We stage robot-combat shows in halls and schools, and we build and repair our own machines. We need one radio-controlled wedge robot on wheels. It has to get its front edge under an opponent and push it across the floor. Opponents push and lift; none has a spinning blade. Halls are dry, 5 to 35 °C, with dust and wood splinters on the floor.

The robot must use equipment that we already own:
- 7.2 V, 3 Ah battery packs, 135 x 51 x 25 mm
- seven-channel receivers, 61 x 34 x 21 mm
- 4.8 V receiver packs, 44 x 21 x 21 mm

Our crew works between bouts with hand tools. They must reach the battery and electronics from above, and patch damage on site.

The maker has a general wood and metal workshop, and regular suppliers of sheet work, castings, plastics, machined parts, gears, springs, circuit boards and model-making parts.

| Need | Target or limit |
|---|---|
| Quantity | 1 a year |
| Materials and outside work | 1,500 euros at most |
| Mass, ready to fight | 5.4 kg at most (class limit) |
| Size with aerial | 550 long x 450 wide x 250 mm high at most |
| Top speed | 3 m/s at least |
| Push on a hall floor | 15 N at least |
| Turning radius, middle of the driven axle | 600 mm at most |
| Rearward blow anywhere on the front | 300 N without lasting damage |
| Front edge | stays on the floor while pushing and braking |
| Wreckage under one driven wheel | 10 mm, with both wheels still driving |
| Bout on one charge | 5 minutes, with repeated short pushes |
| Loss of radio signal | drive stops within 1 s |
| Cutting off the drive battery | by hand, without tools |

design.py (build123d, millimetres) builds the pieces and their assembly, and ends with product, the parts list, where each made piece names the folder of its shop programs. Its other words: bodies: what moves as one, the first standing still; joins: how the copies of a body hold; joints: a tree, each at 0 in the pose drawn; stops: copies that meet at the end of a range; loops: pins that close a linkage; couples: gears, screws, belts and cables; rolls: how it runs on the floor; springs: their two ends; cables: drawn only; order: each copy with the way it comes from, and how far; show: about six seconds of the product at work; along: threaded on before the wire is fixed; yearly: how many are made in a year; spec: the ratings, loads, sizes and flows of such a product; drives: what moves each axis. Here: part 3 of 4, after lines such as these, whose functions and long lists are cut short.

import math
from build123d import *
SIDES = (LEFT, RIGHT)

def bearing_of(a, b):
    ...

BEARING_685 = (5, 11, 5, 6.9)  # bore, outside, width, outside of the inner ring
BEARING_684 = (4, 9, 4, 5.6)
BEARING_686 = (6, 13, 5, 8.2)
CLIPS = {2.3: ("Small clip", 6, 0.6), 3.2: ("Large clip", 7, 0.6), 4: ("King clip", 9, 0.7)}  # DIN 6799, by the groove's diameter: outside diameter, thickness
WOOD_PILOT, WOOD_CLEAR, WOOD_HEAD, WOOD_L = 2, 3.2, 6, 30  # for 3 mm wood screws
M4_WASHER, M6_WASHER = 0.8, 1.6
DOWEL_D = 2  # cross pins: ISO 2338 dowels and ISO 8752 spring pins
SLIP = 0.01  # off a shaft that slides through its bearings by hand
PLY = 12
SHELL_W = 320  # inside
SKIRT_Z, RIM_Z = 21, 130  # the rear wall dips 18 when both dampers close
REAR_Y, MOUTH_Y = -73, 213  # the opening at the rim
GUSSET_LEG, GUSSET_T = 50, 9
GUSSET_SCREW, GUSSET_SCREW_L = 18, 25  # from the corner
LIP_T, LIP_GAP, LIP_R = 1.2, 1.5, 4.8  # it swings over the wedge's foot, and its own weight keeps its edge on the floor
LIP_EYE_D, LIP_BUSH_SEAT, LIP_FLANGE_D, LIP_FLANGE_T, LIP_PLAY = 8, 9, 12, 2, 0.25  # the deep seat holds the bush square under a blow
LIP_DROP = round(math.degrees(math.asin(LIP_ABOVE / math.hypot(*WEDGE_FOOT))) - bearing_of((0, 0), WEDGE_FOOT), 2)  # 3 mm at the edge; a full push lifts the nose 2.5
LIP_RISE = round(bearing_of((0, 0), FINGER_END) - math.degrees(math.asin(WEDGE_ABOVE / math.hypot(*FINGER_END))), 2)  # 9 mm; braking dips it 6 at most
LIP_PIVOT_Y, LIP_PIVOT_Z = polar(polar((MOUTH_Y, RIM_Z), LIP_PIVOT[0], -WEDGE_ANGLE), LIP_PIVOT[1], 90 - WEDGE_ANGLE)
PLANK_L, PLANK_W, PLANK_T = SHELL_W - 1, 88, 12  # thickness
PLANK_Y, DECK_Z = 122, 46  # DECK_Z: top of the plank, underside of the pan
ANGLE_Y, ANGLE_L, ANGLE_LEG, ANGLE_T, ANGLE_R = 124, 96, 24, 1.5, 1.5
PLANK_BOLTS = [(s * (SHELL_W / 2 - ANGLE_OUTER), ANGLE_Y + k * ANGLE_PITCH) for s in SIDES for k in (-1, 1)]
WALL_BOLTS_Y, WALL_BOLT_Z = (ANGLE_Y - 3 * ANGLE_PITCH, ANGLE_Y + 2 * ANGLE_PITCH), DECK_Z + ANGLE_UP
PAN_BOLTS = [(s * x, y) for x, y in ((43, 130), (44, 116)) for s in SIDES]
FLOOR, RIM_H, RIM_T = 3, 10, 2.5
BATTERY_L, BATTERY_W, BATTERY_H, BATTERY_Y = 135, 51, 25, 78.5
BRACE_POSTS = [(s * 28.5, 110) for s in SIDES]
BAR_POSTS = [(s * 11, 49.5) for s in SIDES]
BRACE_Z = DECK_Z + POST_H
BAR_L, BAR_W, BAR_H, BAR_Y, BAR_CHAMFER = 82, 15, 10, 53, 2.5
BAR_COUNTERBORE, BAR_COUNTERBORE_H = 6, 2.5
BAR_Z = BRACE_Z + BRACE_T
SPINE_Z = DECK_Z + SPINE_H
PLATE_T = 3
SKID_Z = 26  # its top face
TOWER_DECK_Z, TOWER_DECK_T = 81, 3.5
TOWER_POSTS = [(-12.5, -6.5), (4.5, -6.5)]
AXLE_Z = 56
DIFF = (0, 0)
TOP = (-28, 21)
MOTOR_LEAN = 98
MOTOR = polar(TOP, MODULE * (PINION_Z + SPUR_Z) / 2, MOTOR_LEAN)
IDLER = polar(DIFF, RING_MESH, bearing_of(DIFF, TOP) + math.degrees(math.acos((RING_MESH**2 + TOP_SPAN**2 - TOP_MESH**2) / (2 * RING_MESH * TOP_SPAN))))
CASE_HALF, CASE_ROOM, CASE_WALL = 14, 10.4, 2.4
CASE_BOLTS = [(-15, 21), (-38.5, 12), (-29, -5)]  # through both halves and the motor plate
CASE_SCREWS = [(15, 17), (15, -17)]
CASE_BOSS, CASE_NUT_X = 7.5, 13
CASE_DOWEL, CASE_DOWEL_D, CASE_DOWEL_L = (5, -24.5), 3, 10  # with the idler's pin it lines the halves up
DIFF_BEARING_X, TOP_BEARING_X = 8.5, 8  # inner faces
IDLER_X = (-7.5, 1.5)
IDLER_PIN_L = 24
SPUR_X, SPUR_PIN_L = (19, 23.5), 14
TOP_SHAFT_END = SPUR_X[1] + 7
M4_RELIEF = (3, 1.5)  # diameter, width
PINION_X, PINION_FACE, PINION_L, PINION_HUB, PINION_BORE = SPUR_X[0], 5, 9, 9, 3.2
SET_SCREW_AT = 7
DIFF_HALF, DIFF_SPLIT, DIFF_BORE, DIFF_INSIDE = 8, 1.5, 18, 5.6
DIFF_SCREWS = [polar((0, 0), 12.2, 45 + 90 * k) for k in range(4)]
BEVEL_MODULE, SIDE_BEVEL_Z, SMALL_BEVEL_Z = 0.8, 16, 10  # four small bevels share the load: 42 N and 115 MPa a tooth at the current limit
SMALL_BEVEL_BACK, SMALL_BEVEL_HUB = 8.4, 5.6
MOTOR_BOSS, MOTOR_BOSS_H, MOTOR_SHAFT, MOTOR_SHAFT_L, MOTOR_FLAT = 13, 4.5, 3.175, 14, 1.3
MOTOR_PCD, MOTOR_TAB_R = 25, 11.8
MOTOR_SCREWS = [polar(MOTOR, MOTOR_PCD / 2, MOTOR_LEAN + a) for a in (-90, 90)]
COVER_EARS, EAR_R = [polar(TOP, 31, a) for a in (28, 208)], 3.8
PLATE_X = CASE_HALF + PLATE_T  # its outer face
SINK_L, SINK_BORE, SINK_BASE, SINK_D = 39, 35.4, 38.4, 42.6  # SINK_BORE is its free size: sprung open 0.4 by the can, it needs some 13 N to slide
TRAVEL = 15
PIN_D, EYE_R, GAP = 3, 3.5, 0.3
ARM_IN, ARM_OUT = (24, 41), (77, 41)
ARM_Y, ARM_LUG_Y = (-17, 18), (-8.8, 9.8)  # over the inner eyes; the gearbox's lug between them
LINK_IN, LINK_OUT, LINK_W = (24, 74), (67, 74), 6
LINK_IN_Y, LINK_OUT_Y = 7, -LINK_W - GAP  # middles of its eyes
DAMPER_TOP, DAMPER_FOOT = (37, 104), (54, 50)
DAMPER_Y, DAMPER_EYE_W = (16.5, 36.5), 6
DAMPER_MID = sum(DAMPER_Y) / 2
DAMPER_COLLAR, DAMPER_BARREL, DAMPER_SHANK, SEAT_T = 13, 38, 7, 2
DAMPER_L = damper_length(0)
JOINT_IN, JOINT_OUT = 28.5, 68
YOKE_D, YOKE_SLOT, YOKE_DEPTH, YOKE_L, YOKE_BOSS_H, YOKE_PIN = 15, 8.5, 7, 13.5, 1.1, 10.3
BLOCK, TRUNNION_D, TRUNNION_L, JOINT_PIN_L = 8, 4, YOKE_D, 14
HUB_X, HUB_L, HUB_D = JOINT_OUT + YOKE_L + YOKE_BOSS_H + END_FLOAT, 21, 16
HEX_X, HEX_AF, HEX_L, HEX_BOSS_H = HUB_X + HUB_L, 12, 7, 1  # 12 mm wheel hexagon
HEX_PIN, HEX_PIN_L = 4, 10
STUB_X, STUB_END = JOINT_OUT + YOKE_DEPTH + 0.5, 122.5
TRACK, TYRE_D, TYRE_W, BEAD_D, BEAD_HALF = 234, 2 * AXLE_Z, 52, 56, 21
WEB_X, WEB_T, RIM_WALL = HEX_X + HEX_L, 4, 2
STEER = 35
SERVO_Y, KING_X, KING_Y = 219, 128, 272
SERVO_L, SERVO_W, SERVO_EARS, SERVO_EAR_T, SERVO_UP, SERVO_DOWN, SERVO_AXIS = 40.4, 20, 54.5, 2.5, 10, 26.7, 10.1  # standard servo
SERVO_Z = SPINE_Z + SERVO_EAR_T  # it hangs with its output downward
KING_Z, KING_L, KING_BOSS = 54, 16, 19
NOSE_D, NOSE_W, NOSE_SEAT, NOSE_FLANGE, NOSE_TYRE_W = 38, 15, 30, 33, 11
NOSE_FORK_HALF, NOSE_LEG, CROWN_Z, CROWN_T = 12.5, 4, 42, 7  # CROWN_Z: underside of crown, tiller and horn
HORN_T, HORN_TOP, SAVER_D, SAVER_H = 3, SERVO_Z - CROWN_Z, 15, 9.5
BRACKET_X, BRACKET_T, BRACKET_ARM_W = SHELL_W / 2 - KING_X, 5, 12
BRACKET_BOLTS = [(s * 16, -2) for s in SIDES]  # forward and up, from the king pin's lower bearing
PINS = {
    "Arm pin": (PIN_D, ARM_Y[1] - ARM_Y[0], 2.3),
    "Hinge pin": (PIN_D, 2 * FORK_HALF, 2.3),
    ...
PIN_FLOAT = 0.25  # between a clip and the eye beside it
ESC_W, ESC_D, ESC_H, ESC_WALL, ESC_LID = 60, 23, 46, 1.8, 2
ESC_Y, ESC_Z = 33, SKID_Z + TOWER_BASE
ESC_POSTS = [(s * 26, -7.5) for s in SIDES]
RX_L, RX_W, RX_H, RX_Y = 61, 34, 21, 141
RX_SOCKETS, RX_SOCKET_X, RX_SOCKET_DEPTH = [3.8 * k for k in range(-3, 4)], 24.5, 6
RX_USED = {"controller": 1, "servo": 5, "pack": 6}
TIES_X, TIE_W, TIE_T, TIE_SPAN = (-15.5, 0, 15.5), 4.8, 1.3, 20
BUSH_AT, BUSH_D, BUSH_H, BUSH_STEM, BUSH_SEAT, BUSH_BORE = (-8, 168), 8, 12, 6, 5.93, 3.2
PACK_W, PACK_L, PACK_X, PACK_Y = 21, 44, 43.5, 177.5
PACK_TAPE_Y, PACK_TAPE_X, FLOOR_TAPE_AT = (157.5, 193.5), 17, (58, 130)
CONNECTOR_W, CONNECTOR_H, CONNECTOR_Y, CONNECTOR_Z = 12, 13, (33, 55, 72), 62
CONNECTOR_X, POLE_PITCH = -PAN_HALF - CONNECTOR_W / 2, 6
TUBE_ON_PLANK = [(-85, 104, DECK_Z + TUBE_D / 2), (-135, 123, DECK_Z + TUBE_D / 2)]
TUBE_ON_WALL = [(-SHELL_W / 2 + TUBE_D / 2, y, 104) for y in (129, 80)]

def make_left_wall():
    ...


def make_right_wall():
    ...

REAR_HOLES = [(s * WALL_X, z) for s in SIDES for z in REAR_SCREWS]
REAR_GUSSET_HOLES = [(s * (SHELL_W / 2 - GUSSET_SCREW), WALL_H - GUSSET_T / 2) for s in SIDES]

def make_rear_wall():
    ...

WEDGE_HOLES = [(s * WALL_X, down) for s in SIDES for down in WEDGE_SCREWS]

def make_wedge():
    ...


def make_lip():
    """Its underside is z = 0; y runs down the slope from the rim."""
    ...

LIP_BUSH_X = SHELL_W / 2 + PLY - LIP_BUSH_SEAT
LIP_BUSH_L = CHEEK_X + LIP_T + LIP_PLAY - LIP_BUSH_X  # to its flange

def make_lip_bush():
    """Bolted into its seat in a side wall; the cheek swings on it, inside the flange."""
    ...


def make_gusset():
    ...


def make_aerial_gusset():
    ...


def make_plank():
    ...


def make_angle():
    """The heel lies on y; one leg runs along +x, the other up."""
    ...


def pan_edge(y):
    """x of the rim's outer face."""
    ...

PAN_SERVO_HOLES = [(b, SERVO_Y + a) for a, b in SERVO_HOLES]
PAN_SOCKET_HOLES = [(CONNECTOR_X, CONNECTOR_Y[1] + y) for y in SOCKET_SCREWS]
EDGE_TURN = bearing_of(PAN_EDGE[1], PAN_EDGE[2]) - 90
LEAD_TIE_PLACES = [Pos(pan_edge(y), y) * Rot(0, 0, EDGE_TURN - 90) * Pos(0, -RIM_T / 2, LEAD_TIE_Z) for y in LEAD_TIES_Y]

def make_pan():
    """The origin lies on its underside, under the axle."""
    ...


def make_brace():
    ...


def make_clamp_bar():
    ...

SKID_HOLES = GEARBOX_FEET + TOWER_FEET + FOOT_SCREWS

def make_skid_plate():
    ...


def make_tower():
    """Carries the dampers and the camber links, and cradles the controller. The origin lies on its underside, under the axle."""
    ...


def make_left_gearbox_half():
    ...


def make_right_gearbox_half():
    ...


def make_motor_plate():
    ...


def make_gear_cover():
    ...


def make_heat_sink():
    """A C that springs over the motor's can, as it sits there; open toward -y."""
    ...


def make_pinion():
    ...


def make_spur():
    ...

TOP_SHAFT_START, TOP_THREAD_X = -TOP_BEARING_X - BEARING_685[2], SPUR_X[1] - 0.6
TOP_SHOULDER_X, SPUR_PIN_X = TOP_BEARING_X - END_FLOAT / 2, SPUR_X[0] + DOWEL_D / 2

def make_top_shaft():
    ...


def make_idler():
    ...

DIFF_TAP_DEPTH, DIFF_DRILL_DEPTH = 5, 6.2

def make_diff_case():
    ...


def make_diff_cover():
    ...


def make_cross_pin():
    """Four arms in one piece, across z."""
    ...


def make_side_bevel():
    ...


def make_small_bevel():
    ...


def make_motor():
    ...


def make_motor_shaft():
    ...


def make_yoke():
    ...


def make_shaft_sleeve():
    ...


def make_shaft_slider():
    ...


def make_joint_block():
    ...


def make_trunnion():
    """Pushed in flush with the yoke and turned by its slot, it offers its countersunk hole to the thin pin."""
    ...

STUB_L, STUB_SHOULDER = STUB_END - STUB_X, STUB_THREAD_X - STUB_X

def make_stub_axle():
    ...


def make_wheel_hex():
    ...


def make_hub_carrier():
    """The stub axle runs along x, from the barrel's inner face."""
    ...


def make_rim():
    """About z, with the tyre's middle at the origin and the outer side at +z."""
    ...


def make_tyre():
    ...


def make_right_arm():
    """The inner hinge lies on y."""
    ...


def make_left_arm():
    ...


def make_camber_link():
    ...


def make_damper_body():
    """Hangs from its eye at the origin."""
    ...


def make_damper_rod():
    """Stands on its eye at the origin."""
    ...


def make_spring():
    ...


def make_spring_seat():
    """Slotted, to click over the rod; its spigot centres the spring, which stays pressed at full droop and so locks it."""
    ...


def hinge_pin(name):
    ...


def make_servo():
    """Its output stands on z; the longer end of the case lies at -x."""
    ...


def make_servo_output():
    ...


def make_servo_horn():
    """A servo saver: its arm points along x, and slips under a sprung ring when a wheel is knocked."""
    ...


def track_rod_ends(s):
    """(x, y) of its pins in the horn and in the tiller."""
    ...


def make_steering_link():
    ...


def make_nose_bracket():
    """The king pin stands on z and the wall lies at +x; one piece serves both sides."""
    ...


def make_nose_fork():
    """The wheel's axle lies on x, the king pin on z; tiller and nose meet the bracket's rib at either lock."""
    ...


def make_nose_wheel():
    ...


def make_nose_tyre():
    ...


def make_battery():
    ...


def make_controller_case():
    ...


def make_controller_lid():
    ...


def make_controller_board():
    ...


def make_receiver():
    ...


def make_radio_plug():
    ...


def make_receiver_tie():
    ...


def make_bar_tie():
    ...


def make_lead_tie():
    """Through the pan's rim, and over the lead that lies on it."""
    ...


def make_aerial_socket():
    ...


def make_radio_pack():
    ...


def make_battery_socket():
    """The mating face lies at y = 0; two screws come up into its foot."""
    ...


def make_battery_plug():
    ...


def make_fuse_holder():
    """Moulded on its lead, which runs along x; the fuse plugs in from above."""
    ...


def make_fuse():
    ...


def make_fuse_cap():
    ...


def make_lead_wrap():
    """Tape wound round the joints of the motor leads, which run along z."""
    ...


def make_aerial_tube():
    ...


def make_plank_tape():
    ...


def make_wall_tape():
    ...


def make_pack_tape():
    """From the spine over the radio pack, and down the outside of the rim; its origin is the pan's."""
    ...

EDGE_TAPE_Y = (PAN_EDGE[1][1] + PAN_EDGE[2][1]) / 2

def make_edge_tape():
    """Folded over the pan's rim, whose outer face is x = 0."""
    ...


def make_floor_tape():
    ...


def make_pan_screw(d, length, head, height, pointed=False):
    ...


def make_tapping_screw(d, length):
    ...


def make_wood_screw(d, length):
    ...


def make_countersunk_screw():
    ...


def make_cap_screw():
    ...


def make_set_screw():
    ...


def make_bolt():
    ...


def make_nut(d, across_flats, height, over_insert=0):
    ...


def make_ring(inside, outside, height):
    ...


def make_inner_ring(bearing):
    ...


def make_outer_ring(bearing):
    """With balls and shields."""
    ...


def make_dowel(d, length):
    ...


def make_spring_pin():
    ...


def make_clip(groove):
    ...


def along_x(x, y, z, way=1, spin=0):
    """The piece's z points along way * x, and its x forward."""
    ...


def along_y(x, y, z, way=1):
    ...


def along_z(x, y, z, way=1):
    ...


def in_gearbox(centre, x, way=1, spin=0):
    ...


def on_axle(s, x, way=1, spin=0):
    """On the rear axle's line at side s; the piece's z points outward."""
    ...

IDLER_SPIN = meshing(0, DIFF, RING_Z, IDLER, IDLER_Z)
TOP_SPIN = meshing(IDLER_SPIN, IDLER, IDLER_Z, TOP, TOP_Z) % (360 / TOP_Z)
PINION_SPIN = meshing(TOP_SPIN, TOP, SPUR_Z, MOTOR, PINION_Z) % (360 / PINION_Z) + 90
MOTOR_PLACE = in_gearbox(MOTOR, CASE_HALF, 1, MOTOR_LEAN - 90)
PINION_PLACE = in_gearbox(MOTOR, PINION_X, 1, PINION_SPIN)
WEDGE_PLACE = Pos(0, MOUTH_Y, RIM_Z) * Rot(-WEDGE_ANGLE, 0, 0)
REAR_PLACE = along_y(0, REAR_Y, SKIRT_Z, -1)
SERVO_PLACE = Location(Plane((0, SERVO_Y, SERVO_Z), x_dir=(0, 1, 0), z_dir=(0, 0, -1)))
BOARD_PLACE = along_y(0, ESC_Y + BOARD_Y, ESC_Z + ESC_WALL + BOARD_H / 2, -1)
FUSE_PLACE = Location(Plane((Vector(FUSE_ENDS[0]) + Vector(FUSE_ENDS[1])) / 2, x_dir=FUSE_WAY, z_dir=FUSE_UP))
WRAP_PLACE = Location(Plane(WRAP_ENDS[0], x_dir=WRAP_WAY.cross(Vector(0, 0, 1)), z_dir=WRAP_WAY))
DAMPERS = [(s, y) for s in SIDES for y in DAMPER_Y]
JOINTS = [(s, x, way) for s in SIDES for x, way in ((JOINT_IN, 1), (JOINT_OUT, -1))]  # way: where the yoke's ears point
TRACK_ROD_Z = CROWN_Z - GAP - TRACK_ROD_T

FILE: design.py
STEERING_PIN_Z = (TRACK_ROD_Z + CROWN_Z + HORN_T) / 2
SMALL_BEVELS = {"rear": (0, -1, 0), "front": (0, 1, 0), "lower": (0, 0, -1), "upper": (0, 0, 1)}


def damper_way(s):
    return Vector(s * (DAMPER_TOP[0] - DAMPER_FOOT[0]), 0, DAMPER_TOP[1] - DAMPER_FOOT[1]).normalized()


def on_damper(s, y, up):
    """So far up a damper from its lower eye; the piece's x points outward."""
    way = damper_way(s)
    return Location(Plane(Vector(s * DAMPER_FOOT[0], y, DAMPER_FOOT[1]) + way * up, x_dir=Vector(0, s, 0).cross(way), z_dir=way))


# each hinge pin: its piece, its place, and the copy that it is pressed into
PIN_PLACES = [
    *[("Arm pin", along_y(s * ARM_IN[0], sum(ARM_Y) / 2, ARM_IN[1]), f"{side} gearbox half-1") for s, side in zip(SIDES, ("Left", "Right"))],
    *[("Hinge pin", along_y(s * ARM_OUT[0], 0, ARM_OUT[1]), f"Hub carrier-{k}") for k, s in enumerate(SIDES, 1)],
    *[("Hinge pin", along_y(s * DAMPER_TOP[0], DAMPER_MID, DAMPER_TOP[1]), "Tower-1") for s in SIDES],
    *[("Hinge pin", along_y(s * DAMPER_FOOT[0], DAMPER_MID, DAMPER_FOOT[1]), f"{side} arm-1") for s, side in zip(SIDES, ("Left", "Right"))],
    *[("Link pin", along_y(s * LINK_IN[0], LINK_IN_Y + (LINK_W + GAP) / 2, LINK_IN[1]), "Tower-1") for s in SIDES],
    *[("Link pin", along_y(s * LINK_OUT[0], LINK_OUT_Y / 2, LINK_OUT[1]), f"Hub carrier-{k}") for k, s in enumerate(SIDES, 1)],
    *[("Steering pin", along_z(*at, STEERING_PIN_Z), host) for k, s in enumerate(SIDES, 1) for at, host in zip(track_rod_ends(s), ("Servo horn-1", f"Nose fork-{k}"))],
    *[("King pin", along_z(s * KING_X, KING_Y, (CROWN_Z + KING_Z + KING_L) / 2) * Rot(0, 0, 90), f"Nose fork-{k}") for k, s in enumerate(SIDES, 1)],
    *[("Nose axle", along_x(s * KING_X, KING_Y, NOSE_D / 2), f"Nose fork-{k}") for k, s in enumerate(SIDES, 1)],
]


def pin_places(name):
    return [place for kind, place, _ in PIN_PLACES if kind == name]


def clip_places(groove):
    """Two to a pin; each is pushed on from the side, toward its pin's +x or, on the right, -x."""
    thick = CLIPS[groove][2]
    return [place * Rot(0, 0, 180 if place.position.X > 1 else 0) * Pos(0, 0, s * (PINS[kind][1] / 2 + PIN_FLOAT + thick / 2) - thick / 2)
            for kind, place, _ in PIN_PLACES if PINS[kind][2] == groove for s in SIDES]


BEARING_685_PLACES = [
    *[in_gearbox(DIFF, s * DIFF_BEARING_X, s) for s in SIDES],
    *[in_gearbox(TOP, s * TOP_BEARING_X, s) for s in SIDES],
    *[on_axle(s, x) for s in SIDES for x in (HUB_X, HUB_X + HUB_L - BEARING_685[2])],
]
BEARING_684_PLACES = [in_gearbox(IDLER, IDLER_X[0]), in_gearbox(IDLER, IDLER_X[1], -1), *[along_x(s * KING_X + end * NOSE_W / 2, KING_Y, NOSE_D / 2, -end) for s in SIDES for end in SIDES]]
BEARING_686_PLACES = [along_z(s * KING_X, KING_Y, z) for s in SIDES for z in (KING_Z, KING_Z + KING_L - BEARING_686[2])]
BRACKET_BOLT_PLACES = [along_x(s * (SHELL_W / 2 + PLY), KING_Y + y, KING_Z + z, s) for s in SIDES for y, z in BRACKET_BOLTS]
LIP_BUSH_PLACES = [along_x(s * LIP_BUSH_X, LIP_PIVOT_Y, LIP_PIVOT_Z, s) for s in SIDES]
# under the washers of the nuts inside the side walls
NOSE_NUT_PLACES = [place * Pos(0, 0, -grip) * Rot(180, 0, 0) for places, grip in ((BRACKET_BOLT_PLACES, PLY + BRACKET_T), (LIP_BUSH_PLACES, PLY - LIP_BUSH_SEAT)) for place in places]
M6_PLACES = [*[along_z(x, y, DECK_Z - PLANK_T, -1) for x, y in PLANK_BOLTS], *[along_x(s * (SHELL_W / 2 + PLY), y, WALL_BOLT_Z, s) for s in SIDES for y in WALL_BOLTS_Y]]
SHELL_SCREW_PLACES = [*[REAR_PLACE * Pos(x, y, PLY) for x, y in REAR_HOLES], *[WEDGE_PLACE * Pos(x, y, PLY) for x, y in WEDGE_HOLES]]
GUSSET_SCREW_PLACES = [*[REAR_PLACE * Pos(x, y, PLY) for x, y in REAR_GUSSET_HOLES],
                       *[along_x(s * (SHELL_W / 2 + PLY), REAR_Y + GUSSET_SCREW, RIM_Z - GUSSET_T / 2, s) for s in SIDES]]

if __name__ == "__main__":
    angle, hub, yoke, rim, tyre, link = make_angle(), make_hub_carrier(), make_yoke(), make_rim(), make_tyre(), make_camber_link()
    sleeve, slider, joint_block, trunnion, stub, wheel_hex = make_shaft_sleeve(), make_shaft_slider(), make_joint_block(), make_trunnion(), make_stub_axle(), make_wheel_hex()
    side_bevel, small_bevel, tie, plug, lead_tie = make_side_bevel(), make_small_bevel(), make_receiver_tie(), make_radio_plug(), make_lead_tie()
    track_rod, bracket, fork, nose_wheel, nose_tyre, lip_bush = make_steering_link(), make_nose_bracket(), make_nose_fork(), make_nose_wheel(), make_nose_tyre(), make_lip_bush()
    damper_body, damper_rod, spring, seat = make_damper_body(), make_damper_rod(), make_spring(), make_spring_seat()
    pins = {name: hinge_pin(name) for name in PINS}
    small_clip, large_clip, king_clip = map(make_clip, CLIPS)
    inner_686, outer_686, lip_bolt = make_inner_ring(BEARING_686), make_outer_ring(BEARING_686), make_pan_screw(4, 35, 8, 3.1)
    inner_685, outer_685, inner_684, outer_684 = make_inner_ring(BEARING_685), make_outer_ring(BEARING_685), make_inner_ring(BEARING_684), make_outer_ring(BEARING_684)
    joint_pin, hex_pin, spring_pin = make_dowel(DOWEL_D, JOINT_PIN_L), make_dowel(DOWEL_D, HEX_PIN_L), make_spring_pin()
    bolt, m6_nut, m6_washer = make_bolt(), make_nut(6, 10, 5.2, 7), make_ring(6.4, 12, M6_WASHER)
    m4_screw, m4_nut, m4_washer = make_pan_screw(4, 25, 8, 3.1), make_nut(4, 7, 3.2, 5), make_ring(4.3, 9, M4_WASHER)
    m3_screw, m3_nut, case_bolt = make_cap_screw(), make_nut(3, 5.5, 2.4, 4), make_countersunk_screw()
    shell_screw, gusset_screw = make_wood_screw(3, WOOD_L), make_wood_screw(2.5, GUSSET_SCREW_L)
    short_screw, screw, long_screw = make_tapping_screw(2.9, 9.5), make_tapping_screw(2.9, 13), make_tapping_screw(2.9, 19)
    diff_screw, lid_screw, servo_screw = make_pan_screw(2, 10, 4, 1.6), make_tapping_screw(2.2, 6.5), make_tapping_screw(3.5, 9.5)
    assembly = Compound(children=[
        along_x(-SHELL_W / 2 - PLY, REAR_Y, SKIRT_Z) * make_left_wall(),  # Left wall-1
        along_x(SHELL_W / 2, REAR_Y, SKIRT_Z) * make_right_wall(),  # Right wall-1
        REAR_PLACE * make_rear_wall(),  # Rear wall-1
        WEDGE_PLACE * make_wedge(),  # Wedge-1
        WEDGE_PLACE * Pos(0, 0, PLY + LIP_GAP) * make_lip(),  # Lip-1
        *[place * lip_bush for place in LIP_BUSH_PLACES],  # Lip bush
        *[place * Pos(0, 0, LIP_BUSH_L + LIP_FLANGE_T) * lip_bolt for place in LIP_BUSH_PLACES],  # Lip bolt
        Pos(-SHELL_W / 2, REAR_Y, RIM_Z - GUSSET_T) * make_aerial_gusset(),  # Aerial gusset-1
        Pos(SHELL_W / 2, REAR_Y, RIM_Z - GUSSET_T) * Rot(0, 0, 90) * make_gusset(),  # Gusset-1
        *[place * shell_screw for place in SHELL_SCREW_PLACES],  # Shell screw
        *[place * gusset_screw for place in GUSSET_SCREW_PLACES],  # Gusset screw
        Pos(0, PLANK_Y, DECK_Z - PLANK_T) * make_plank(),  # Plank-1
        *[Pos(s * SHELL_W / 2, ANGLE_Y, DECK_Z) * Rot(0, 0, 90 + s * 90) * angle for s in SIDES],  # Angle
        *[place * Pos(0, 0, M6_WASHER) * bolt for place in M6_PLACES],  # Angle bolt
        *[place * m6_washer for place in M6_PLACES],  # M6 washer
        *[place * Pos(0, 0, -PLY - ANGLE_T) * Rot(180, 0, 0) * m6_nut for place in M6_PLACES],  # M6 nut
        Pos(0, 0, DECK_Z) * make_pan(),  # Pan-1
        *[Pos(x, y, DECK_Z + FLOOR + M4_WASHER) * m4_screw for x, y in PAN_BOLTS],  # Pan bolt
        *[Pos(x, y, z) * m4_washer for z in (DECK_Z + FLOOR, DECK_Z - PLANK_T - M4_WASHER) for x, y in PAN_BOLTS],  # M4 washer
        *[along_z(x, y, DECK_Z - PLANK_T - M4_WASHER, -1) * m4_nut for x, y in PAN_BOLTS],  # M4 lock nut
        Pos(0, 0, SKID_Z - PLATE_T) * make_skid_plate(),  # Skid plate-1
        *[along_z(x, y, SKID_Z - PLATE_T, -1) * screw for x, y in SKID_HOLES],  # Chassis screw
        Pos(0, 0, SKID_Z) * make_tower(),  # Tower-1
        *[Pos(x, y, TOWER_DECK_Z + TOWER_DECK_T) * short_screw for x, y in TOWER_POSTS],  # Short screw
        in_gearbox(DIFF, 0) * make_left_gearbox_half(),  # Left gearbox half-1
        in_gearbox(DIFF, 0) * make_right_gearbox_half(),  # Right gearbox half-1
        *[in_gearbox(at, -8, -1) * long_screw for at in CASE_SCREWS],  # Long screw
        in_gearbox(DIFF, CASE_HALF) * make_motor_plate(),  # Motor plate-1
        *[in_gearbox(at, PLATE_X - 0.04) * case_bolt for at in CASE_BOLTS],  # Case bolt
        *[in_gearbox(at, -CASE_NUT_X, -1) * m3_nut for at in CASE_BOLTS],  # M3 lock nut
        MOTOR_PLACE * make_motor(),  # Motor-1
        in_gearbox(MOTOR, CASE_HALF, 1, PINION_SPIN) * make_motor_shaft(),  # Motor shaft-1
        in_gearbox(MOTOR, CASE_HALF - 1.5 - SINK_L, 1, MOTOR_LEAN - 90) * make_heat_sink(),  # Heat sink-1
        *[in_gearbox(at, PLATE_X) * m3_screw for at in MOTOR_SCREWS],  # M3 screw
        in_gearbox(DIFF, PLATE_X) * make_gear_cover(),  # Gear cover-1
        *[in_gearbox(at, PLATE_X + 3) * m3_screw for at in COVER_EARS],  # M3 screw
        PINION_PLACE * make_pinion(),  # Pinion-1
        PINION_PLACE * Pos(MOTOR_FLAT + 3, 0, SET_SCREW_AT) * Rot(0, 90, 0) * make_set_screw(),  # Set screw-1
        in_gearbox(TOP, 0, 1, TOP_SPIN) * make_top_shaft(),  # Top shaft-1
        in_gearbox(TOP, SPUR_X[0], 1, TOP_SPIN) * make_spur(),  # Spur-1

        in_gearbox(TOP, SPUR_PIN_X, 1, TOP_SPIN) * Pos(-SPUR_PIN_L / 2, 0, 0) * Rot(0, 90, 0) * make_dowel(DOWEL_D, SPUR_PIN_L),  # Spur pin-1
        in_gearbox(TOP, SPUR_X[1]) * m4_washer,  # M4 washer-9
        in_gearbox(TOP, SPUR_X[1] + M4_WASHER) * m4_nut,  # M4 lock nut-5
        in_gearbox(IDLER, IDLER_X[0], 1, IDLER_SPIN) * make_idler(),  # Idler-1
        in_gearbox(IDLER, -IDLER_PIN_L / 2) * make_dowel(BEARING_684[0] - SLIP, IDLER_PIN_L),  # Idler pin-1
        in_gearbox(CASE_DOWEL, -CASE_DOWEL_L / 2) * make_dowel(CASE_DOWEL_D, CASE_DOWEL_L),  # Case dowel-1
        in_gearbox(DIFF, 0) * make_diff_case(),  # Differential case-1
        in_gearbox(DIFF, 0) * make_diff_cover(),  # Differential cover-1
        *[in_gearbox(at, DIFF_HALF) * diff_screw for at in DIFF_SCREWS],  # Differential screw
        in_gearbox(DIFF, 0) * make_cross_pin(),  # Cross pin-1
        *[on_axle(s, 0) * side_bevel for s in SIDES],  # Side bevel
        *[Location(Plane((0, 0, AXLE_Z), x_dir=(1, 0, 0), z_dir=way)) * Rot(0, 0, 180 / SMALL_BEVEL_Z) * small_bevel for way in SMALL_BEVELS.values()],  # Small bevel
        *[place * inner_685 for place in BEARING_685_PLACES],  # Bearing 685 inner
        *[place * outer_685 for place in BEARING_685_PLACES],  # Bearing 685 outer
        *[place * inner_684 for place in BEARING_684_PLACES],  # Bearing 684 inner
        *[place * outer_684 for place in BEARING_684_PLACES],  # Bearing 684 outer
        *[place * inner_686 for place in BEARING_686_PLACES],  # Bearing 686 inner
        *[place * outer_686 for place in BEARING_686_PLACES],  # Bearing 686 outer
        *[on_axle(s, x, way) * yoke for s, x, way in JOINTS],  # Yoke
        *[Pos(s * (x - way * YOKE_PIN), 0, AXLE_Z - JOINT_PIN_L / 2) * spring_pin for s, x, way in JOINTS],  # Yoke pin
        *[along_x(s * x, 0, AXLE_Z) * joint_block for s, x, _ in JOINTS],  # Joint block
        *[along_y(s * x, 0, AXLE_Z) * Rot(0, 0, -90) * trunnion for s, x, _ in JOINTS],  # Trunnion
        *[Pos(s * x, 0, AXLE_Z - JOINT_PIN_L / 2) * joint_pin for s, x, _ in JOINTS],  # Joint pin
        *[on_axle(s, JOINT_IN, -1, 90) * sleeve for s in SIDES],  # Shaft sleeve
        *[on_axle(s, JOINT_OUT, 1, 90) * slider for s in SIDES],  # Shaft slider
        *[on_axle(s, STUB_X) * stub for s in SIDES],  # Stub axle
        *[on_axle(s, HEX_X) * wheel_hex for s in SIDES],  # Wheel hex
        *[Pos(s * (HEX_X + HEX_PIN), 0, AXLE_Z - HEX_PIN_L / 2) * hex_pin for s in SIDES],  # Drive pin
        *[on_axle(s, TRACK / 2) * rim for s in SIDES],  # Rim
        *[along_x(s * TRACK / 2, 0, AXLE_Z) * tyre for s in SIDES],  # Tyre
        *[on_axle(s, WEB_X + WEB_T) * m4_washer for s in SIDES],  # M4 washer
        *[on_axle(s, WEB_X + WEB_T + M4_WASHER) * m4_nut for s in SIDES],  # M4 lock nut
        *[Pos(s * HUB_X, 0, AXLE_Z) * Rot(0, 0, 90 - s * 90) * hub for s in SIDES],  # Hub carrier
        Pos(-ARM_IN[0], 0, ARM_IN[1]) * make_left_arm(),  # Left arm-1
        Pos(ARM_IN[0], 0, ARM_IN[1]) * make_right_arm(),  # Right arm-1
        *[Pos(s * LINK_IN[0], 0, LINK_IN[1]) * Rot(0, 90 - s * 90, 0) * link for s in SIDES],  # Camber link
        *[on_damper(s, y, DAMPER_L) * damper_body for s, y in DAMPERS],  # Damper body
        *[on_damper(s, y, 0) * damper_rod for s, y in DAMPERS],  # Damper rod
        *[on_damper(s, y, DAMPER_SHANK) * seat for s, y in DAMPERS],  # Spring seat
        *[on_damper(s, y, DAMPER_SHANK + SEAT_T) * spring for s, y in DAMPERS],  # Spring
        *[place * pins["Arm pin"] for place in pin_places("Arm pin")],  # Arm pin
        *[place * pins["Hinge pin"] for place in pin_places("Hinge pin")],  # Hinge pin
        *[place * pins["Link pin"] for place in pin_places("Link pin")],  # Link pin
        *[place * pins["Steering pin"] for place in pin_places("Steering pin")],  # Steering pin
        *[place * pins["King pin"] for place in pin_places("King pin")],  # King pin
        *[place * pins["Nose axle"] for place in pin_places("Nose axle")],  # Nose axle
        *[place * small_clip for place in clip_places(2.3)],  # Small clip
        *[place * large_clip for place in clip_places(3.2)],  # Large clip
        *[place * king_clip for place in clip_places(4)],  # King clip
        SERVO_PLACE * make_servo(),  # Servo-1
        SERVO_PLACE * make_servo_output(),  # Servo output-1
        SERVO_PLACE * make_servo_horn(),  # Servo horn-1
        *[Pos(x, y, SERVO_Z) * servo_screw for x, y in PAN_SERVO_HOLES],  # Servo screw
        *[Pos(*track_rod_ends(s)[0], TRACK_ROD_Z) * Rot(0, 0, bearing_of(*track_rod_ends(s))) * track_rod for s in SIDES],  # Steering link
        *[Pos(s * KING_X, KING_Y, KING_Z) * Rot(0, 0, 90 - s * 90) * bracket for s in SIDES],  # Nose bracket
        *[Pos(s * KING_X, KING_Y, NOSE_D / 2) * fork for s in SIDES],  # Nose fork
        *[along_x(s * KING_X - NOSE_W / 2, KING_Y, NOSE_D / 2) * nose_wheel for s in SIDES],  # Nose wheel
        *[along_x(s * KING_X, KING_Y, NOSE_D / 2) * nose_tyre for s in SIDES],  # Nose tyre
        *[place * Pos(0, 0, M4_WASHER) * m4_screw for place in BRACKET_BOLT_PLACES],  # Bracket bolt
        *[place * m4_washer for place in BRACKET_BOLT_PLACES + NOSE_NUT_PLACES],  # M4 washer
        *[place * Pos(0, 0, M4_WASHER) * m4_nut for place in NOSE_NUT_PLACES],  # M4 lock nut
        Pos(0, BATTERY_Y, BRACE_Z - BATTERY_H / 2) * make_battery(),  # Battery-1
        Pos(0, 0, BRACE_Z) * make_brace(),  # Brace-1
        *[Pos(x, y, BAR_Z) * short_screw for x, y in BRACE_POSTS],  # Short screw
        Pos(0, BAR_Y, BAR_Z) * make_clamp_bar(),  # Clamp bar-1
        *[Pos(x, y, BAR_Z + BAR_H - BAR_COUNTERBORE_H) * long_screw for x, y in BAR_POSTS],  # Long screw
        Pos(0, BAR_Y, BAR_Z) * make_bar_tie(),  # Bar tie-1
        Pos(0, ESC_Y, ESC_Z) * make_controller_case(),  # Controller case-1
        BOARD_PLACE * make_controller_board(),  # Controller board-1
        Pos(0, ESC_Y, ESC_Z + ESC_H) * make_controller_lid(),  # Controller lid-1
        *[Pos(x, ESC_Y + y, ESC_Z + ESC_H + ESC_LID) * lid_screw for x, y in ESC_POSTS],  # Lid screw
        Pos(0, RX_Y, SPINE_Z) * make_receiver(),  # Receiver-1
        *[Pos(x, RX_Y, SPINE_Z) * tie for x in TIES_X],  # Receiver tie
        *[Pos(RX_SOCKET_X, RX_Y + RX_SOCKETS[k], SPINE_Z + RX_H - RX_SOCKET_DEPTH) * plug for k in RX_USED.values()],  # Radio plug
        Pos(*BUSH_AT, SPINE_Z) * make_aerial_socket(),  # Aerial socket-1
        Pos(PACK_X, PACK_Y, DECK_Z + FLOOR + PACK_W / 2) * make_radio_pack(),  # Radio pack-1
        Pos(0, 0, DECK_Z) * make_pack_tape(),  # Pack tape-1
        Pos(-pan_edge(EDGE_TAPE_Y), EDGE_TAPE_Y, DECK_Z) * Rot(0, 0, 180 - EDGE_TURN) * make_edge_tape(),  # Edge tape-1
        Pos(*FLOOR_TAPE_AT, DECK_Z + FLOOR) * make_floor_tape(),  # Floor tape-1
        *[Pos(0, 0, DECK_Z) * place * lead_tie for place in LEAD_TIE_PLACES],  # Lead tie
        Pos(CONNECTOR_X, CONNECTOR_Y[1], CONNECTOR_Z) * make_battery_socket(),  # Battery socket-1
        *[along_z(x, y, DECK_Z, -1) * short_screw for x, y in PAN_SOCKET_HOLES],  # Short screw
        Pos(CONNECTOR_X, CONNECTOR_Y[1], CONNECTOR_Z) * make_battery_plug(),  # Battery plug-1
        FUSE_PLACE * make_fuse_holder(),  # Fuse holder-1
        FUSE_PLACE * make_fuse(),  # Fuse-1
        FUSE_PLACE * make_fuse_cap(),  # Fuse cap-1
        WRAP_PLACE * make_lead_wrap(),  # Lead wrap-1
        Pos(0, 0, 0) * make_aerial_tube(),  # Aerial tube-1
        Pos(*TUBE_ON_PLANK[0][:2], DECK_Z) * make_plank_tape(),  # Plank tape-1
        along_x(-SHELL_W / 2, *TUBE_ON_WALL[1][1:]) * make_wall_tape(),  # Wall tape-1
    ])


# ================================================================ product
def copies(name, *numbers):
    return [f"{name}-{k}" for k in numbers]


def first(name, count):
    return copies(name, *range(1, count + 1))


def made(folder, material, finish, **more):
    return {"folder": folder, "material": material, "finish": finish, **more}


def bought(name, material, finish, grams, **more):
    return {"bought": name, "material": material, "finish": finish, "grams": grams, **more}


def thread(male, d, pitch, start, end):
    return {"male": male, "d": d, "pitch": pitch, "from": list(start), "to": list(end)}


NYLON, GREY, PAN_GREY, DARK = "#d8d2bc plastic", "#9b9d97 plastic", "#b8b4a8 plastic", "#2c3048 plastic"
MOTOR_UNIT = "brushed DC motor 540, 7.2 V, 16000 rpm, stall 0.2 N m 48 A, flat on its shaft, with suppression capacitors"
SERVO_UNIT = "hobby servo standard 40 g, 4.8 V, 0.32 N m, with sprung servo saver"
DAMPER_UNIT = "oil damper for 1/10 trucks, 57 mm between eyes, 16 mm stroke"
CONNECTOR_UNIT = "two-pole battery connector 30 A, keyed"
HOLDER_UNIT = "in-line holder for mini blade fuses, 30 A, on 14 AWG leads"
CLOTH_TAPE = "cloth tape 48 mm"
SMALL_TIE = "cable tie 2.5 x 100, nylon, 80 N"

PIECES = {
    "Left wall": made("left_wall", "plywood", "plywood"),
    "Right wall": made("right_wall", "plywood", "plywood"),
    "Rear wall": made("rear_wall", "plywood", "plywood"),
    "Wedge": made("wedge", "plywood", "plywood"),
    "Lip": made("lip", "spring steel", "oiled spring steel"),
    "Lip bush": made("lip_bush", "steel C45", "steel"),
    "Gusset": made("gusset", "plywood", "plywood"),
    "Aerial gusset": made("aerial_gusset", "plywood", "plywood"),
    "Plank": made("plank", "pine", "pine"),
    "Angle": made("angle", "galvanised steel DX51D", "zinc steel"),
    "Pan": made("pan", "PA12", PAN_GREY),
    "Brace": made("brace", "PA12", GREY),
    "Clamp bar": made("clamp_bar", "aluminium 6061-T6", "#e07880 anodised aluminium"),
    "Skid plate": made("skid_plate", "aluminium 6061-T6", "#1c1a24 anodised aluminium"),
    "Tower": made("tower", "PA12", NYLON),
    "Left gearbox half": made("left_gearbox_half", "PA12", NYLON),
    "Right gearbox half": made("right_gearbox_half", "PA12", NYLON),
    "Motor plate": made("motor_plate", "aluminium 6061-T6", "aluminium", threads=[thread(False, 3, 0.5, (*at, 0), (*at, PLATE_T)) for at in COVER_EARS]),
    "Gear cover": made("gear_cover", "PA12", "#c4c4b4 plastic"),
    "Spur": made("spur", "acetal (POM)", "white plastic"),
    "Top shaft": made("top_shaft", "case-hardening steel 16MnCr5", "steel", threads=[thread(True, 4, 0.7, (0, 0, TOP_THREAD_X + M4_RELIEF[1]), (0, 0, TOP_SHAFT_END))]),
    "Idler": made("idler", "case-hardening steel 16MnCr5", "steel"),
    "Differential case": made("diff_case", "aluminium 7075-T6", "aluminium", threads=[thread(False, 2, 0.4, (*at, DIFF_SPLIT), (*at, DIFF_SPLIT - DIFF_TAP_DEPTH)) for at in DIFF_SCREWS]),
    "Differential cover": made("diff_cover", "acetal (POM)", "white plastic"),
    "Yoke": made("yoke", "PA12", NYLON),
    "Shaft sleeve": made("shaft_sleeve", "PA12", NYLON),
    "Shaft slider": made("shaft_slider", "PA12", NYLON),
    "Joint block": made("joint_block", "brass C360", "brass"),
    "Trunnion": made("trunnion", "steel C45", "steel"),
    "Stub axle": made("stub_axle", "steel C45", "steel", threads=[thread(True, 4, 0.7, (0, 0, STUB_SHOULDER + M4_RELIEF[1]), (0, 0, STUB_L))]),
    "Wheel hex": made("wheel_hex", "aluminium 6061-T6", "aluminium"),
    "Hub carrier": made("hub_carrier", "PA12", NYLON),
    "Rim": made("rim", "PA12", "#202028 plastic"),
    "Left arm": made("left_arm", "PA12", NYLON),
    "Right arm": made("right_arm", "PA12", NYLON),
    "Camber link": made("camber_link", "PA12", NYLON),
    "Spring": made("spring", "spring steel", "white paint"),
    "Spring seat": made("spring_seat", "PA12", NYLON),
    **{name: made(name.lower().replace(" ", "_"), "steel C45", "steel") for name in PINS},
    "Steering link": made("steering_link", "PA12", NYLON),
    "Nose bracket": made("nose_bracket", "PA12", NYLON),
    "Nose fork": made("nose_fork", "PA12", NYLON),
    "Nose wheel": made("nose_wheel", "acetal (POM)", "white plastic"),
    "Controller case": made("controller_case", "PA12", DARK),
    "Controller lid": made("controller_lid", "PA12", DARK),
    "Controller board": made("controller_board", "FR4", "green"),
    "Aerial socket": made("aerial_socket", "acetal (POM)", "#d8c820 plastic"),
    "Motor": bought(MOTOR_UNIT, "steel", "zinc steel", 158, threads=[thread(False, 3, 0.5, (s * MOTOR_PCD / 2, 0, 0), (s * MOTOR_PCD / 2, 0, -3)) for s in SIDES]),
    "Motor shaft": bought(MOTOR_UNIT, "steel", "steel", 2),
    "Heat sink": bought(f"clip-on heat sink for 540 motors, {SINK_L} long, free bore {SINK_BORE}", "aluminium 6063-T6", "#23253a anodised aluminium", 15),
    "Pinion": bought("motor pinion, module 0.6, 12 teeth, bore 3.175, tapped M3", "steel", "steel", 2.5,
                     threads=[thread(False, 3, 0.5, (PINION_HUB / 2, 0, SET_SCREW_AT), (PINION_BORE / 2, 0, SET_SCREW_AT))]),
    "Idler pin": bought("parallel pin ISO 2338, 4 h8 x 24", "steel", "steel", 2.4),
    "Side bevel": bought("differential output bevel gear, module 0.8, 16 teeth, 5 mm shaft", "sintered steel", "steel", 4),
    "Small bevel": bought("differential bevel pinion, module 0.8, 10 teeth", "sintered steel", "steel", 0.6),
    "Cross pin": bought("differential cross, four arms of 3 mm, 24 across", "steel", "steel", 2.6),
    "Tyre": bought("chevron truck tyre 112 x 52 for 2.2 inch rims", "rubber NR", "#1c1c2a rubber", 106),
    "Nose tyre": bought("solid model tyre 38 x 30 x 11", "rubber NR", "black rubber", 5),
    "Damper body": bought(DAMPER_UNIT, "PA6", NYLON, 5),
    "Damper rod": bought(DAMPER_UNIT, "steel", "steel", 2.5),
    "Servo": bought(SERVO_UNIT, "PA6-GF30", "#8e92a2 plastic", 38),
    "Servo output": bought(SERVO_UNIT, "brass", "brass", 1.2),
    "Servo horn": bought(SERVO_UNIT, "acetal (POM)", "white plastic", 3.5),
    "Battery": bought("NiMH stick pack, 6 sub-C cells, 7.2 V 3 Ah, in a foam sleeve", "steel", "#24243c plastic", 330),
    "Radio pack": bought("NiMH receiver pack, 4 AAA cells, 4.8 V 0.7 Ah, with 2 A resettable fuse", "steel", DARK, 50),
    "Receiver": bought("FM radio receiver, 7 channels, 4.8 V", "ABS", "#50505e plastic", 40),
    "Radio plug": bought("servo plug, 3 pins at 2.54, keyed", "PA6", "black plastic", 0.4),
    "Battery socket": bought(CONNECTOR_UNIT + ", socket for screw mounting", "PA6", "#a4aaa8 plastic", 6),
    "Battery plug": bought(CONNECTOR_UNIT + ", plug", "PA6", "#a4aaa8 plastic", 4),
    "Fuse holder": bought(HOLDER_UNIT, "PVC", "#d04a14 plastic", 4),
    "Fuse cap": bought(HOLDER_UNIT + ", cap", "PVC", "#d04a14 plastic", 0.8),
    "Fuse": bought("mini blade fuse 20 A 32 V", "PA6", "yellow plastic", 0.6),
    "Receiver tie": bought("cable tie 4.8 x 200, nylon, 220 N", "PA6", "black plastic", 1, flexible=True),
    "Bar tie": bought(SMALL_TIE, "PA6", "black plastic", 0.2, flexible=True),
    "Lead tie": bought(SMALL_TIE, "PA6", "black plastic", 0.1, flexible=True),
    "Aerial tube": bought("soft TPE tube 8 x 6", "TPE", "black rubber", 12, flexible=True),
    "Lead wrap": bought(CLOTH_TAPE + ", wound", "fabric", "#484c66 plastic", 3),
    "Plank tape": bought(CLOTH_TAPE, "fabric", "#c4c6d4 plastic", 0.8, flexible=True),
    "Wall tape": bought(CLOTH_TAPE, "fabric", "#c4c6d4 plastic", 0.5, flexible=True),
    "Pack tape": bought(CLOTH_TAPE, "fabric", "#6c7088 plastic", 0.5, flexible=True),
    "Edge tape": bought(CLOTH_TAPE, "fabric", "#4c4c68 plastic", 0.2, flexible=True),
    "Floor tape": bought(CLOTH_TAPE, "fabric", "#34344e plastic", 0.1, flexible=True),
    "Yoke pin": bought("slotted spring pin ISO 8752 2 x 14, heavy duty, 2.82 kN", "spring steel", "oiled spring steel", 0.2, flexible=True),
    "Bearing 685 inner": {"bought": "BEARING 685"},
    "Bearing 685 outer": {"bought": "BEARING 685"},
    "Bearing 684 inner": {"bought": "BEARING 684"},
    "Bearing 684 outer": {"bought": "BEARING 684"},
    "Bearing 686 inner": {"bought": "BEARING 686"},
    "Bearing 686 outer": {"bought": "BEARING 686"},
    # the set screw, the M3 screws and the differential's screws go in with thread locker; every nut has a nylon insert
    "Shell screw": {"bought": "WOOD 3x30"},
    "Gusset screw": {"bought": "WOOD 2.5x25"},
    "Angle bolt": {"bought": "ISO4017 M6x25"},
    "M6 washer": {"bought": "ISO7089 M6"},
    "M6 nut": {"bought": "ISO7040 M6"},
    "Pan bolt": {"bought": "ISO7045 M4x25"},
    "Bracket bolt": {"bought": "ISO7045 M4x25"},
    "Lip bolt": {"bought": "ISO7045 M4x35"},
    "M4 washer": {"bought": "ISO7089 M4"},
    "M4 lock nut": {"bought": "ISO10511 M4"},
    "Case bolt": {"bought": "ISO10642 M3x35"},
    "M3 lock nut": {"bought": "ISO10511 M3"},
    "M3 screw": {"bought": "ISO4762 M3x6"},
    "Set screw": {"bought": "ISO4026 M3x3"},
    "Short screw": {"bought": "TAPPING 2.9x9.5"},
    "Chassis screw": {"bought": "TAPPING 2.9x13"},
    "Long screw": {"bought": "TAPPING 2.9x19"},
    "Servo screw": {"bought": "TAPPING 3.5x9.5"},
    "Differential screw": {"bought": "ISO7045 M2x10"},
    "Lid screw": {"bought": "TAPPING 2.2x6.5"},
    "Spur pin": {"bought": "ISO2338 2x14"},
    "Drive pin": {"bought": "ISO2338 2x10"},
    "Joint pin": {"bought": "ISO2338 2x14"},
    "Case dowel": {"bought": "ISO2338 3x10"},
    **{name: {"bought": f"DIN6799 {groove}"} for groove, (name, _, _) in CLIPS.items()},
}


def pin_table():
    """For each hinge pin's copy: its two clips, the copy that holds it, and its place."""
    table, counts = {}, {}
    for kind, place, host in PIN_PLACES:
        clip = CLIPS[PINS[kind][2]][0]
        counts[kind], counts[clip] = counts.get(kind, 0) + 1, counts.get(clip, 0) + 2
        table[f"{kind}-{counts[kind]}"] = (copies(clip, counts[clip] - 1, counts[clip]), host, place)
    return table


PIN_TABLE = pin_table()


def with_pins(*hosts):
    """These copies, with the hinge pins that are pressed into them and their clips."""
    return [*hosts, *[copy for pin, (clips, host, _) in PIN_TABLE.items() if host in hosts for copy in (pin, *clips)]]


def rings(size, *numbers):
    return [f"Bearing {size} {ring}-{k}" for k in numbers for ring in ("inner", "outer")]


def hinge(name, on, moves, at, axis, **more):
    return {"name": name, "type": "hinge", "on": on, "moves": moves, "at": list(at), "axis": list(axis), **more}


def put(names, way=None, travel=30, **more):
    return {"put": [names] if isinstance(names, str) else names, **({"from": list(way), "travel": travel} if way else {}), **more}


def group(name, steps, way=None, travel=30):
    return [{"group": name, "steps": steps}, put("@" + name, way, travel)]


def clip_way(pin):
    place = PIN_TABLE[pin][2]
    return [round(v) for v in Plane(place).x_dir * (1 if place.position.X > 1 else -1)]


def pinned(pin, way, travel=45):
    """A hinge pin is pressed in, then its clips are pushed on from the side."""
    return [put(pin, way, travel), put(PIN_TABLE[pin][0], clip_way(pin), 6)]


X, Y, Z, BACK, DOWN = (1, 0, 0), (0, 1, 0), (0, 0, 1), (0, -1, 0), (0, 0, -1)
FROM_LEFT = (-1, 0, 0)
gear_at = lambda centre: (0, centre[0], AXLE_Z + centre[1])

BODIES = {
    "chassis": ["Pan-1"],
    "rotor": ["Motor shaft-1", "Pinion-1", "Set screw-1"],
    "top shaft": ["Top shaft-1", "Spur-1", "Spur pin-1", "M4 washer-9", "M4 lock nut-5", *copies("Bearing 685 inner", 3, 4)],
    "idler": ["Idler-1", *first("Bearing 684 outer", 2)],
    "differential": ["Differential case-1", "Differential cover-1", "Cross pin-1", *first("Differential screw", 4)],
    **{f"{which} bevel": [f"Small bevel-{k}"] for k, which in enumerate(SMALL_BEVELS, 1)},
    "horn": with_pins("Servo output-1", "Servo horn-1"),
    "lip": ["Lip-1"],
}
JOINT_LIST = [
    hinge("drive", "chassis", "differential", gear_at(DIFF), X),
    hinge("idler", "chassis", "idler", gear_at(IDLER), X),
    hinge("top shaft", "chassis", "top shaft", gear_at(TOP), X),
    hinge("rotor", "chassis", "rotor", gear_at(MOTOR), X),
    *[hinge(f"{which} bevel", "differential", f"{which} bevel", Vector(0, 0, AXLE_Z) + Vector(way) * (SMALL_BEVEL_BACK - 2), way) for which, way in SMALL_BEVELS.items()],
    hinge("steering", "chassis", "horn", (0, SERVO_Y, SERVO_Z - SERVO_UP), Z, range=[-STEER, STEER]),
    # it lies on the floor and follows it; it reaches its lower stop only when the nose is lifted
    hinge("lip", "chassis", "lip", (0, LIP_PIVOT_Y, LIP_PIVOT_Z), X, range=[-LIP_DROP, LIP_RISE], lifted=True, holds_by="load"),
]
STOPS = [{"joint": "lip", "at": end, "between": ["Lip-1", "Wedge-1"]} for end in (-LIP_DROP, LIP_RISE)]
LOOPS, SPRINGS = [], []
JOINS = [
    *[[wall, other, "glue"] for wall in ("Left wall-1", "Right wall-1") for other in ("Rear wall-1", "Wedge-1")],
    *[[gusset, wall, "glue"] for gusset, side in (("Aerial gusset-1", "Left wall-1"), ("Gusset-1", "Right wall-1")) for wall in (side, "Rear wall-1")],
    *[[pin, host, "press"] for pin, (_, host, _) in PIN_TABLE.items()],
    *[[clip, pin, "snap"] for pin, (clips, _, _) in PIN_TABLE.items() for clip in clips],
    # outer rings are tight in their seats; the inner rings of differential, idler and wheels are a slip fit between shoulders, and the others are pushed on size on size
    *[[f"Bearing 685 outer-{k}", seat, "press"] for k, seat in enumerate(["Left gearbox half-1", "Right gearbox half-1"] * 2 + copies("Hub carrier", 1, 1, 2, 2), 1)],
    *[[ring, "Top shaft-1", "press"] for ring in copies("Bearing 685 inner", 3, 4)],
    *[[f"Bearing 684 outer-{k}", seat, "press"] for k, seat in enumerate(["Idler-1"] * 2 + copies("Nose wheel", 1, 1, 2, 2), 1)],
    *[[f"Bearing 686 {ring}-{k}", mate, "press"] for ring, piece in (("outer", "Nose bracket"), ("inner", "King pin")) for k, mate in enumerate(copies(piece, 1, 1, 2, 2), 1)],
    *[[pin, "Right gearbox half-1", "press"] for pin in ("Idler pin-1", "Case dowel-1")],
    ["Spur pin-1", "Top shaft-1", "press"],
    *[[f"Drive pin-{k}", f"Wheel hex-{k}", "press"] for k in (1, 2)],
    *[[f"Yoke pin-{k}", held, "press"] for k, shaft in enumerate(("Side bevel-1", "Stub axle-1", "Side bevel-2", "Stub axle-2"), 1) for held in (f"Yoke-{k}", shaft)],
    *[[f"Joint pin-{k}", f"Joint block-{k}", "press"] for k in range(1, 5)],
    *[[f"Tyre-{k}", f"Rim-{k}", "glue"] for k in (1, 2)],
    *[[f"Spring seat-{k}", f"Damper rod-{k}", "snap"] for k in range(1, 5)],
    ["Heat sink-1", "Motor-1", "snap"],  # it springs 1.4 open to go on, and then grips the can
    ["Aerial socket-1", "Pan-1", "press"],
    # the controller is stuck into its cradle with thin double-sided tape
    ["Controller case-1", "Tower-1", "glue"],
    # plugs and fuse are held by sprung contacts, and pull out by hand
    *[[part, "Fuse holder-1", "press"] for part in ("Fuse-1", "Fuse cap-1")],
    ["Battery plug-1", "Battery socket-1", "press"],
    *[[plug, "Receiver-1", "press"] for plug in first("Radio plug", 3)],
    *[[tie, held, "tie"] for tie in first("Receiver tie", 3) for held in ("Receiver-1", "Pan-1")],
    ["Bar tie-1", "Clamp bar-1", "tie"],
    *[[tie, "Pan-1", "tie"] for tie in first("Lead tie", 2)],
    # cloth tape holds by its own adhesive
    *[[tape, held, "glue"] for tape, under in (("Pack tape-1", ("Radio pack-1", "Pan-1")), ("Edge tape-1", ("Pan-1",)), ("Floor tape-1", ("Pan-1",)),
                                              ("Plank tape-1", ("Plank-1", "Aerial tube-1")), ("Wall tape-1", ("Left wall-1", "Aerial tube-1"))) for held in under],
]
ARM_STEPS, WHEEL_STEPS, NOSE_STEPS, LIP_STEPS, TRACK_ROD_STEPS = [], [], [], [], []

for k, (s, side) in enumerate(zip(SIDES, ("left", "right")), 1):
    out, inward = (s, 0, 0), (-s, 0, 0)
    fork_body, wheel_body, rod_body, king = f"{side} fork", f"{side} nose wheel", f"{side} track rod", f"King pin-{k}"
    pair, wheel_bearings = (2 * k - 1, 2 * k), (2 * k + 1, 2 * k + 2)
    at_horn, at_tiller = ((*at, STEERING_PIN_Z) for at in track_rod_ends(s))
    BODIES |= {
        rod_body: [f"Steering link-{k}"],
        fork_body: [*with_pins(f"Nose fork-{k}"), *copies("Bearing 686 inner", *pair), *copies("Bearing 684 inner", *wheel_bearings)],
        wheel_body: [f"Nose wheel-{k}", f"Nose tyre-{k}", *copies("Bearing 684 outer", *wheel_bearings)],
    }
    JOINT_LIST += [
        hinge(rod_body, "horn", rod_body, at_horn, Z),
        hinge(f"{side} king pin", "chassis", fork_body, (s * KING_X, KING_Y, KING_Z + KING_L / 2), Z),
        hinge(wheel_body, fork_body, wheel_body, (s * KING_X, KING_Y, NOSE_D / 2), X),
    ]
    LOOPS.append({"between": [rod_body, fork_body], "at": list(at_tiller), "axis": list(Z)})
    lower_clip, upper_clip = PIN_TABLE[king][0]
    NOSE_STEPS += [
        *group(f"{side} bracket", [
            # a sleeve through the empty upper seat backs the lower bearing; the anvil for the upper one stands in the empty fork
            put(f"Nose bracket-{k}"), put(rings(686, pair[0]), DOWN, 15),
            *group(fork_body, [put(f"Nose fork-{k}"), put(king, Z, 35), put(lower_clip, clip_way(king), 10)], DOWN),
            put(rings(686, pair[1]), Z, 15), put(upper_clip, clip_way(king), 10),
            *group(wheel_body, [put(f"Nose wheel-{k}"), put(f"Nose tyre-{k}", X, 20), put(rings(684, wheel_bearings[0]), FROM_LEFT, 10), put(rings(684, wheel_bearings[1]), X, 10)], DOWN),
            *pinned(f"Nose axle-{k}", inward, 35)], DOWN, 70),
        put(copies("M4 washer", *[11 + n for n in pair]), out, 10), put(copies("Bracket bolt", *pair), out),
        put(copies("M4 washer", *[15 + n for n in pair]), inward, 10), put(copies("M4 lock nut", *[7 + n for n in pair]), inward, 10),
    ]
    LIP_STEPS += [put(f"Lip bush-{k}", out, 20), put(f"Lip bolt-{k}", out, 40), put(f"M4 washer-{19 + k}", inward, 15), put(f"M4 lock nut-{11 + k}", inward, 15)]
    TRACK_ROD_STEPS += [put(f"Steering link-{k}", DOWN, 45), *[step for n in pair for step in pinned(f"Steering pin-{n}", DOWN, 15)]]

for k, (s, side) in enumerate(zip(SIDES, ("left", "right")), 1):
    out, lift = (s, 0, 0), (0, -s, 0)  # a positive angle lifts the wheel
    inner, outer, arm = 2 * k - 1, 2 * k, f"{side.title()} arm-1"
    hub_bearings = (3 + 2 * k, 4 + 2 * k)
    on_side = lambda pin, y=0: [s * pin[0], y, pin[1]]
    BODIES |= {
        f"{side} output": [f"Side bevel-{k}", f"Bearing 685 inner-{k}", f"Yoke-{inner}", f"Yoke pin-{inner}"],
        f"{side} inner cross": [f"Joint block-{inner}", f"Trunnion-{inner}", f"Joint pin-{inner}"],
        f"{side} sleeve": [f"Shaft sleeve-{k}"],
        f"{side} slider": [f"Shaft slider-{k}"],
        f"{side} outer cross": [f"Joint block-{outer}", f"Trunnion-{outer}", f"Joint pin-{outer}"],
        f"{side} wheel": [f"Stub axle-{k}", f"Yoke-{outer}", f"Yoke pin-{outer}", *copies("Bearing 685 inner", *hub_bearings), f"Wheel hex-{k}", f"Drive pin-{k}",
                          f"Rim-{k}", f"Tyre-{k}", f"M4 washer-{k + 9}", f"M4 lock nut-{k + 5}"],
        f"{side} arm": with_pins(arm),
        f"{side} hub": [*with_pins(f"Hub carrier-{k}"), *copies("Bearing 685 outer", *hub_bearings)],
        f"{side} camber link": [f"Camber link-{k}"],
    }
    JOINT_LIST += [
        # sprung and damped: weight and bumps move it, and full droop needs the robot lifted
        hinge(f"{side} suspension", "chassis", f"{side} arm", on_side(ARM_IN), lift, range=[-TRAVEL, TRAVEL], lifted=True, holds_by="load"),
        hinge(f"{side} hub", f"{side} arm", f"{side} hub", on_side(ARM_OUT), lift),
        hinge(f"{side} camber link", "chassis", f"{side} camber link", on_side(LINK_IN, LINK_IN_Y), lift),
        hinge(f"{side} wheel", f"{side} hub", f"{side} wheel", on_side((HUB_X + HUB_L / 2, AXLE_Z)), X),
        hinge(f"{side} output", "differential", f"{side} output", on_side((DIFF_HALF - 1, AXLE_Z)), X),
        hinge(f"{side} inner cross", f"{side} output", f"{side} inner cross", on_side((JOINT_IN, AXLE_Z)), Y),
        hinge(f"{side} sleeve", f"{side} inner cross", f"{side} sleeve", on_side((JOINT_IN, AXLE_Z)), Z),
        {"name": f"{side} plunge", "type": "slide", "on": f"{side} sleeve", "moves": f"{side} slider", "at": on_side(((JOINT_IN + JOINT_OUT) / 2, AXLE_Z)), "axis": list(out)},
        hinge(f"{side} outer cross", f"{side} slider", f"{side} outer cross", on_side((JOINT_OUT, AXLE_Z)), Z),
    ]
    LOOPS += [
        {"between": [f"{side} camber link", f"{side} hub"], "at": on_side(LINK_OUT, LINK_OUT_Y), "axis": list(Y)},
        # the trunnion bears in both ears of the wheel's yoke
        *[{"between": [f"{side} outer cross", f"{side} wheel"], "at": on_side((JOINT_OUT, AXLE_Z), ear * (YOKE_SLOT + TRUNNION_L) / 4), "axis": list(Y)} for ear in SIDES],
    ]
    STOPS += [{"joint": f"{side} suspension", "at": end, "between": [f"Damper rod-{inner}", f"Damper body-{inner}"]} for end in (-TRAVEL, TRAVEL)]
    damper_steps = []
    for n, y, which in zip((inner, outer), DAMPER_Y, ("rear", "front")):
        body, piston = f"{side} {which} damper", f"{side} {which} rod"
        BODIES |= {body: [f"Damper body-{n}", f"Spring-{n}"], piston: [f"Damper rod-{n}", f"Spring seat-{n}"]}
        JOINT_LIST += [hinge(body, "chassis", body, on_side(DAMPER_TOP, y), lift),
                       {"name": piston, "type": "slide", "on": body, "moves": piston, "at": list(on_damper(s, y, DAMPER_L - DAMPER_BARREL).position), "axis": list(damper_way(s))}]
        LOOPS.append({"between": [piston, f"{side} arm"], "at": on_side(DAMPER_FOOT, y), "axis": list(Y)})
        SPRINGS.append({"copy": f"Spring-{n}", "from": [body, list(on_damper(s, y, DAMPER_L - DAMPER_COLLAR).position)],
                        "to": [piston, list(on_damper(s, y, DAMPER_SHANK + SEAT_T).position)]})
        damper_steps += group(body, [put([f"Damper body-{n}", f"Damper rod-{n}"]), put(f"Spring-{n}", tuple(-damper_way(s)), 50),
                                     put(f"Spring seat-{n}", tuple(Plane(on_damper(s, y, 0)).x_dir), 15)], out, 50)

    def universal_joint(n, shaft):
        return [put(f"Joint block-{n}", Z, 15), put(f"Trunnion-{n}", Y, 20), put(shaft, (s * (1 if n == inner else -1), 0, 0), 20), put(f"Joint pin-{n}", Z, 20)]

    ARM_STEPS += [
        put(arm, out, 40), *pinned(f"Arm pin-{k}", BACK),
        *group(f"{side} inner shaft", [put(f"Yoke-{inner}"), *universal_joint(inner, f"Shaft sleeve-{k}")], out, 20),
        put(f"Yoke pin-{inner}", Z, 16),
        *group(f"{side} hub", [
            put(f"Hub carrier-{k}"), put(rings(685, hub_bearings[0]), (-s, 0, 0), 15), put(rings(685, hub_bearings[1]), out, 15),
            *group(f"{side} outer shaft", [put(f"Yoke-{outer}"), put(f"Stub axle-{k}", out, 15), put(f"Yoke pin-{outer}", Z, 20),
                                           *universal_joint(outer, f"Shaft slider-{k}")], (-s, 0, 0), 60),
            put(f"Wheel hex-{k}", out, 25), put(f"Drive pin-{k}", Z, 15)], out, 45),
        *pinned(f"Hinge pin-{k}", BACK),
    ]
    WHEEL_STEPS += [
        put(f"Camber link-{k}", path=[[s * 14, -6, 0], [0, 0, 50]]), *pinned(f"Link pin-{k}", Y), *pinned(f"Link pin-{k + 2}", BACK),
        *damper_steps, *pinned(f"Hinge pin-{k + 2}", Y), *pinned(f"Hinge pin-{k + 4}", Y),
        *group(f"{side} wheel", [put(f"Rim-{k}"), put(f"Tyre-{k}", out, 70)], out, 50),
        put(f"M4 washer-{k + 9}", out, 45), put(f"M4 lock nut-{k + 5}", out, 45),
    ]
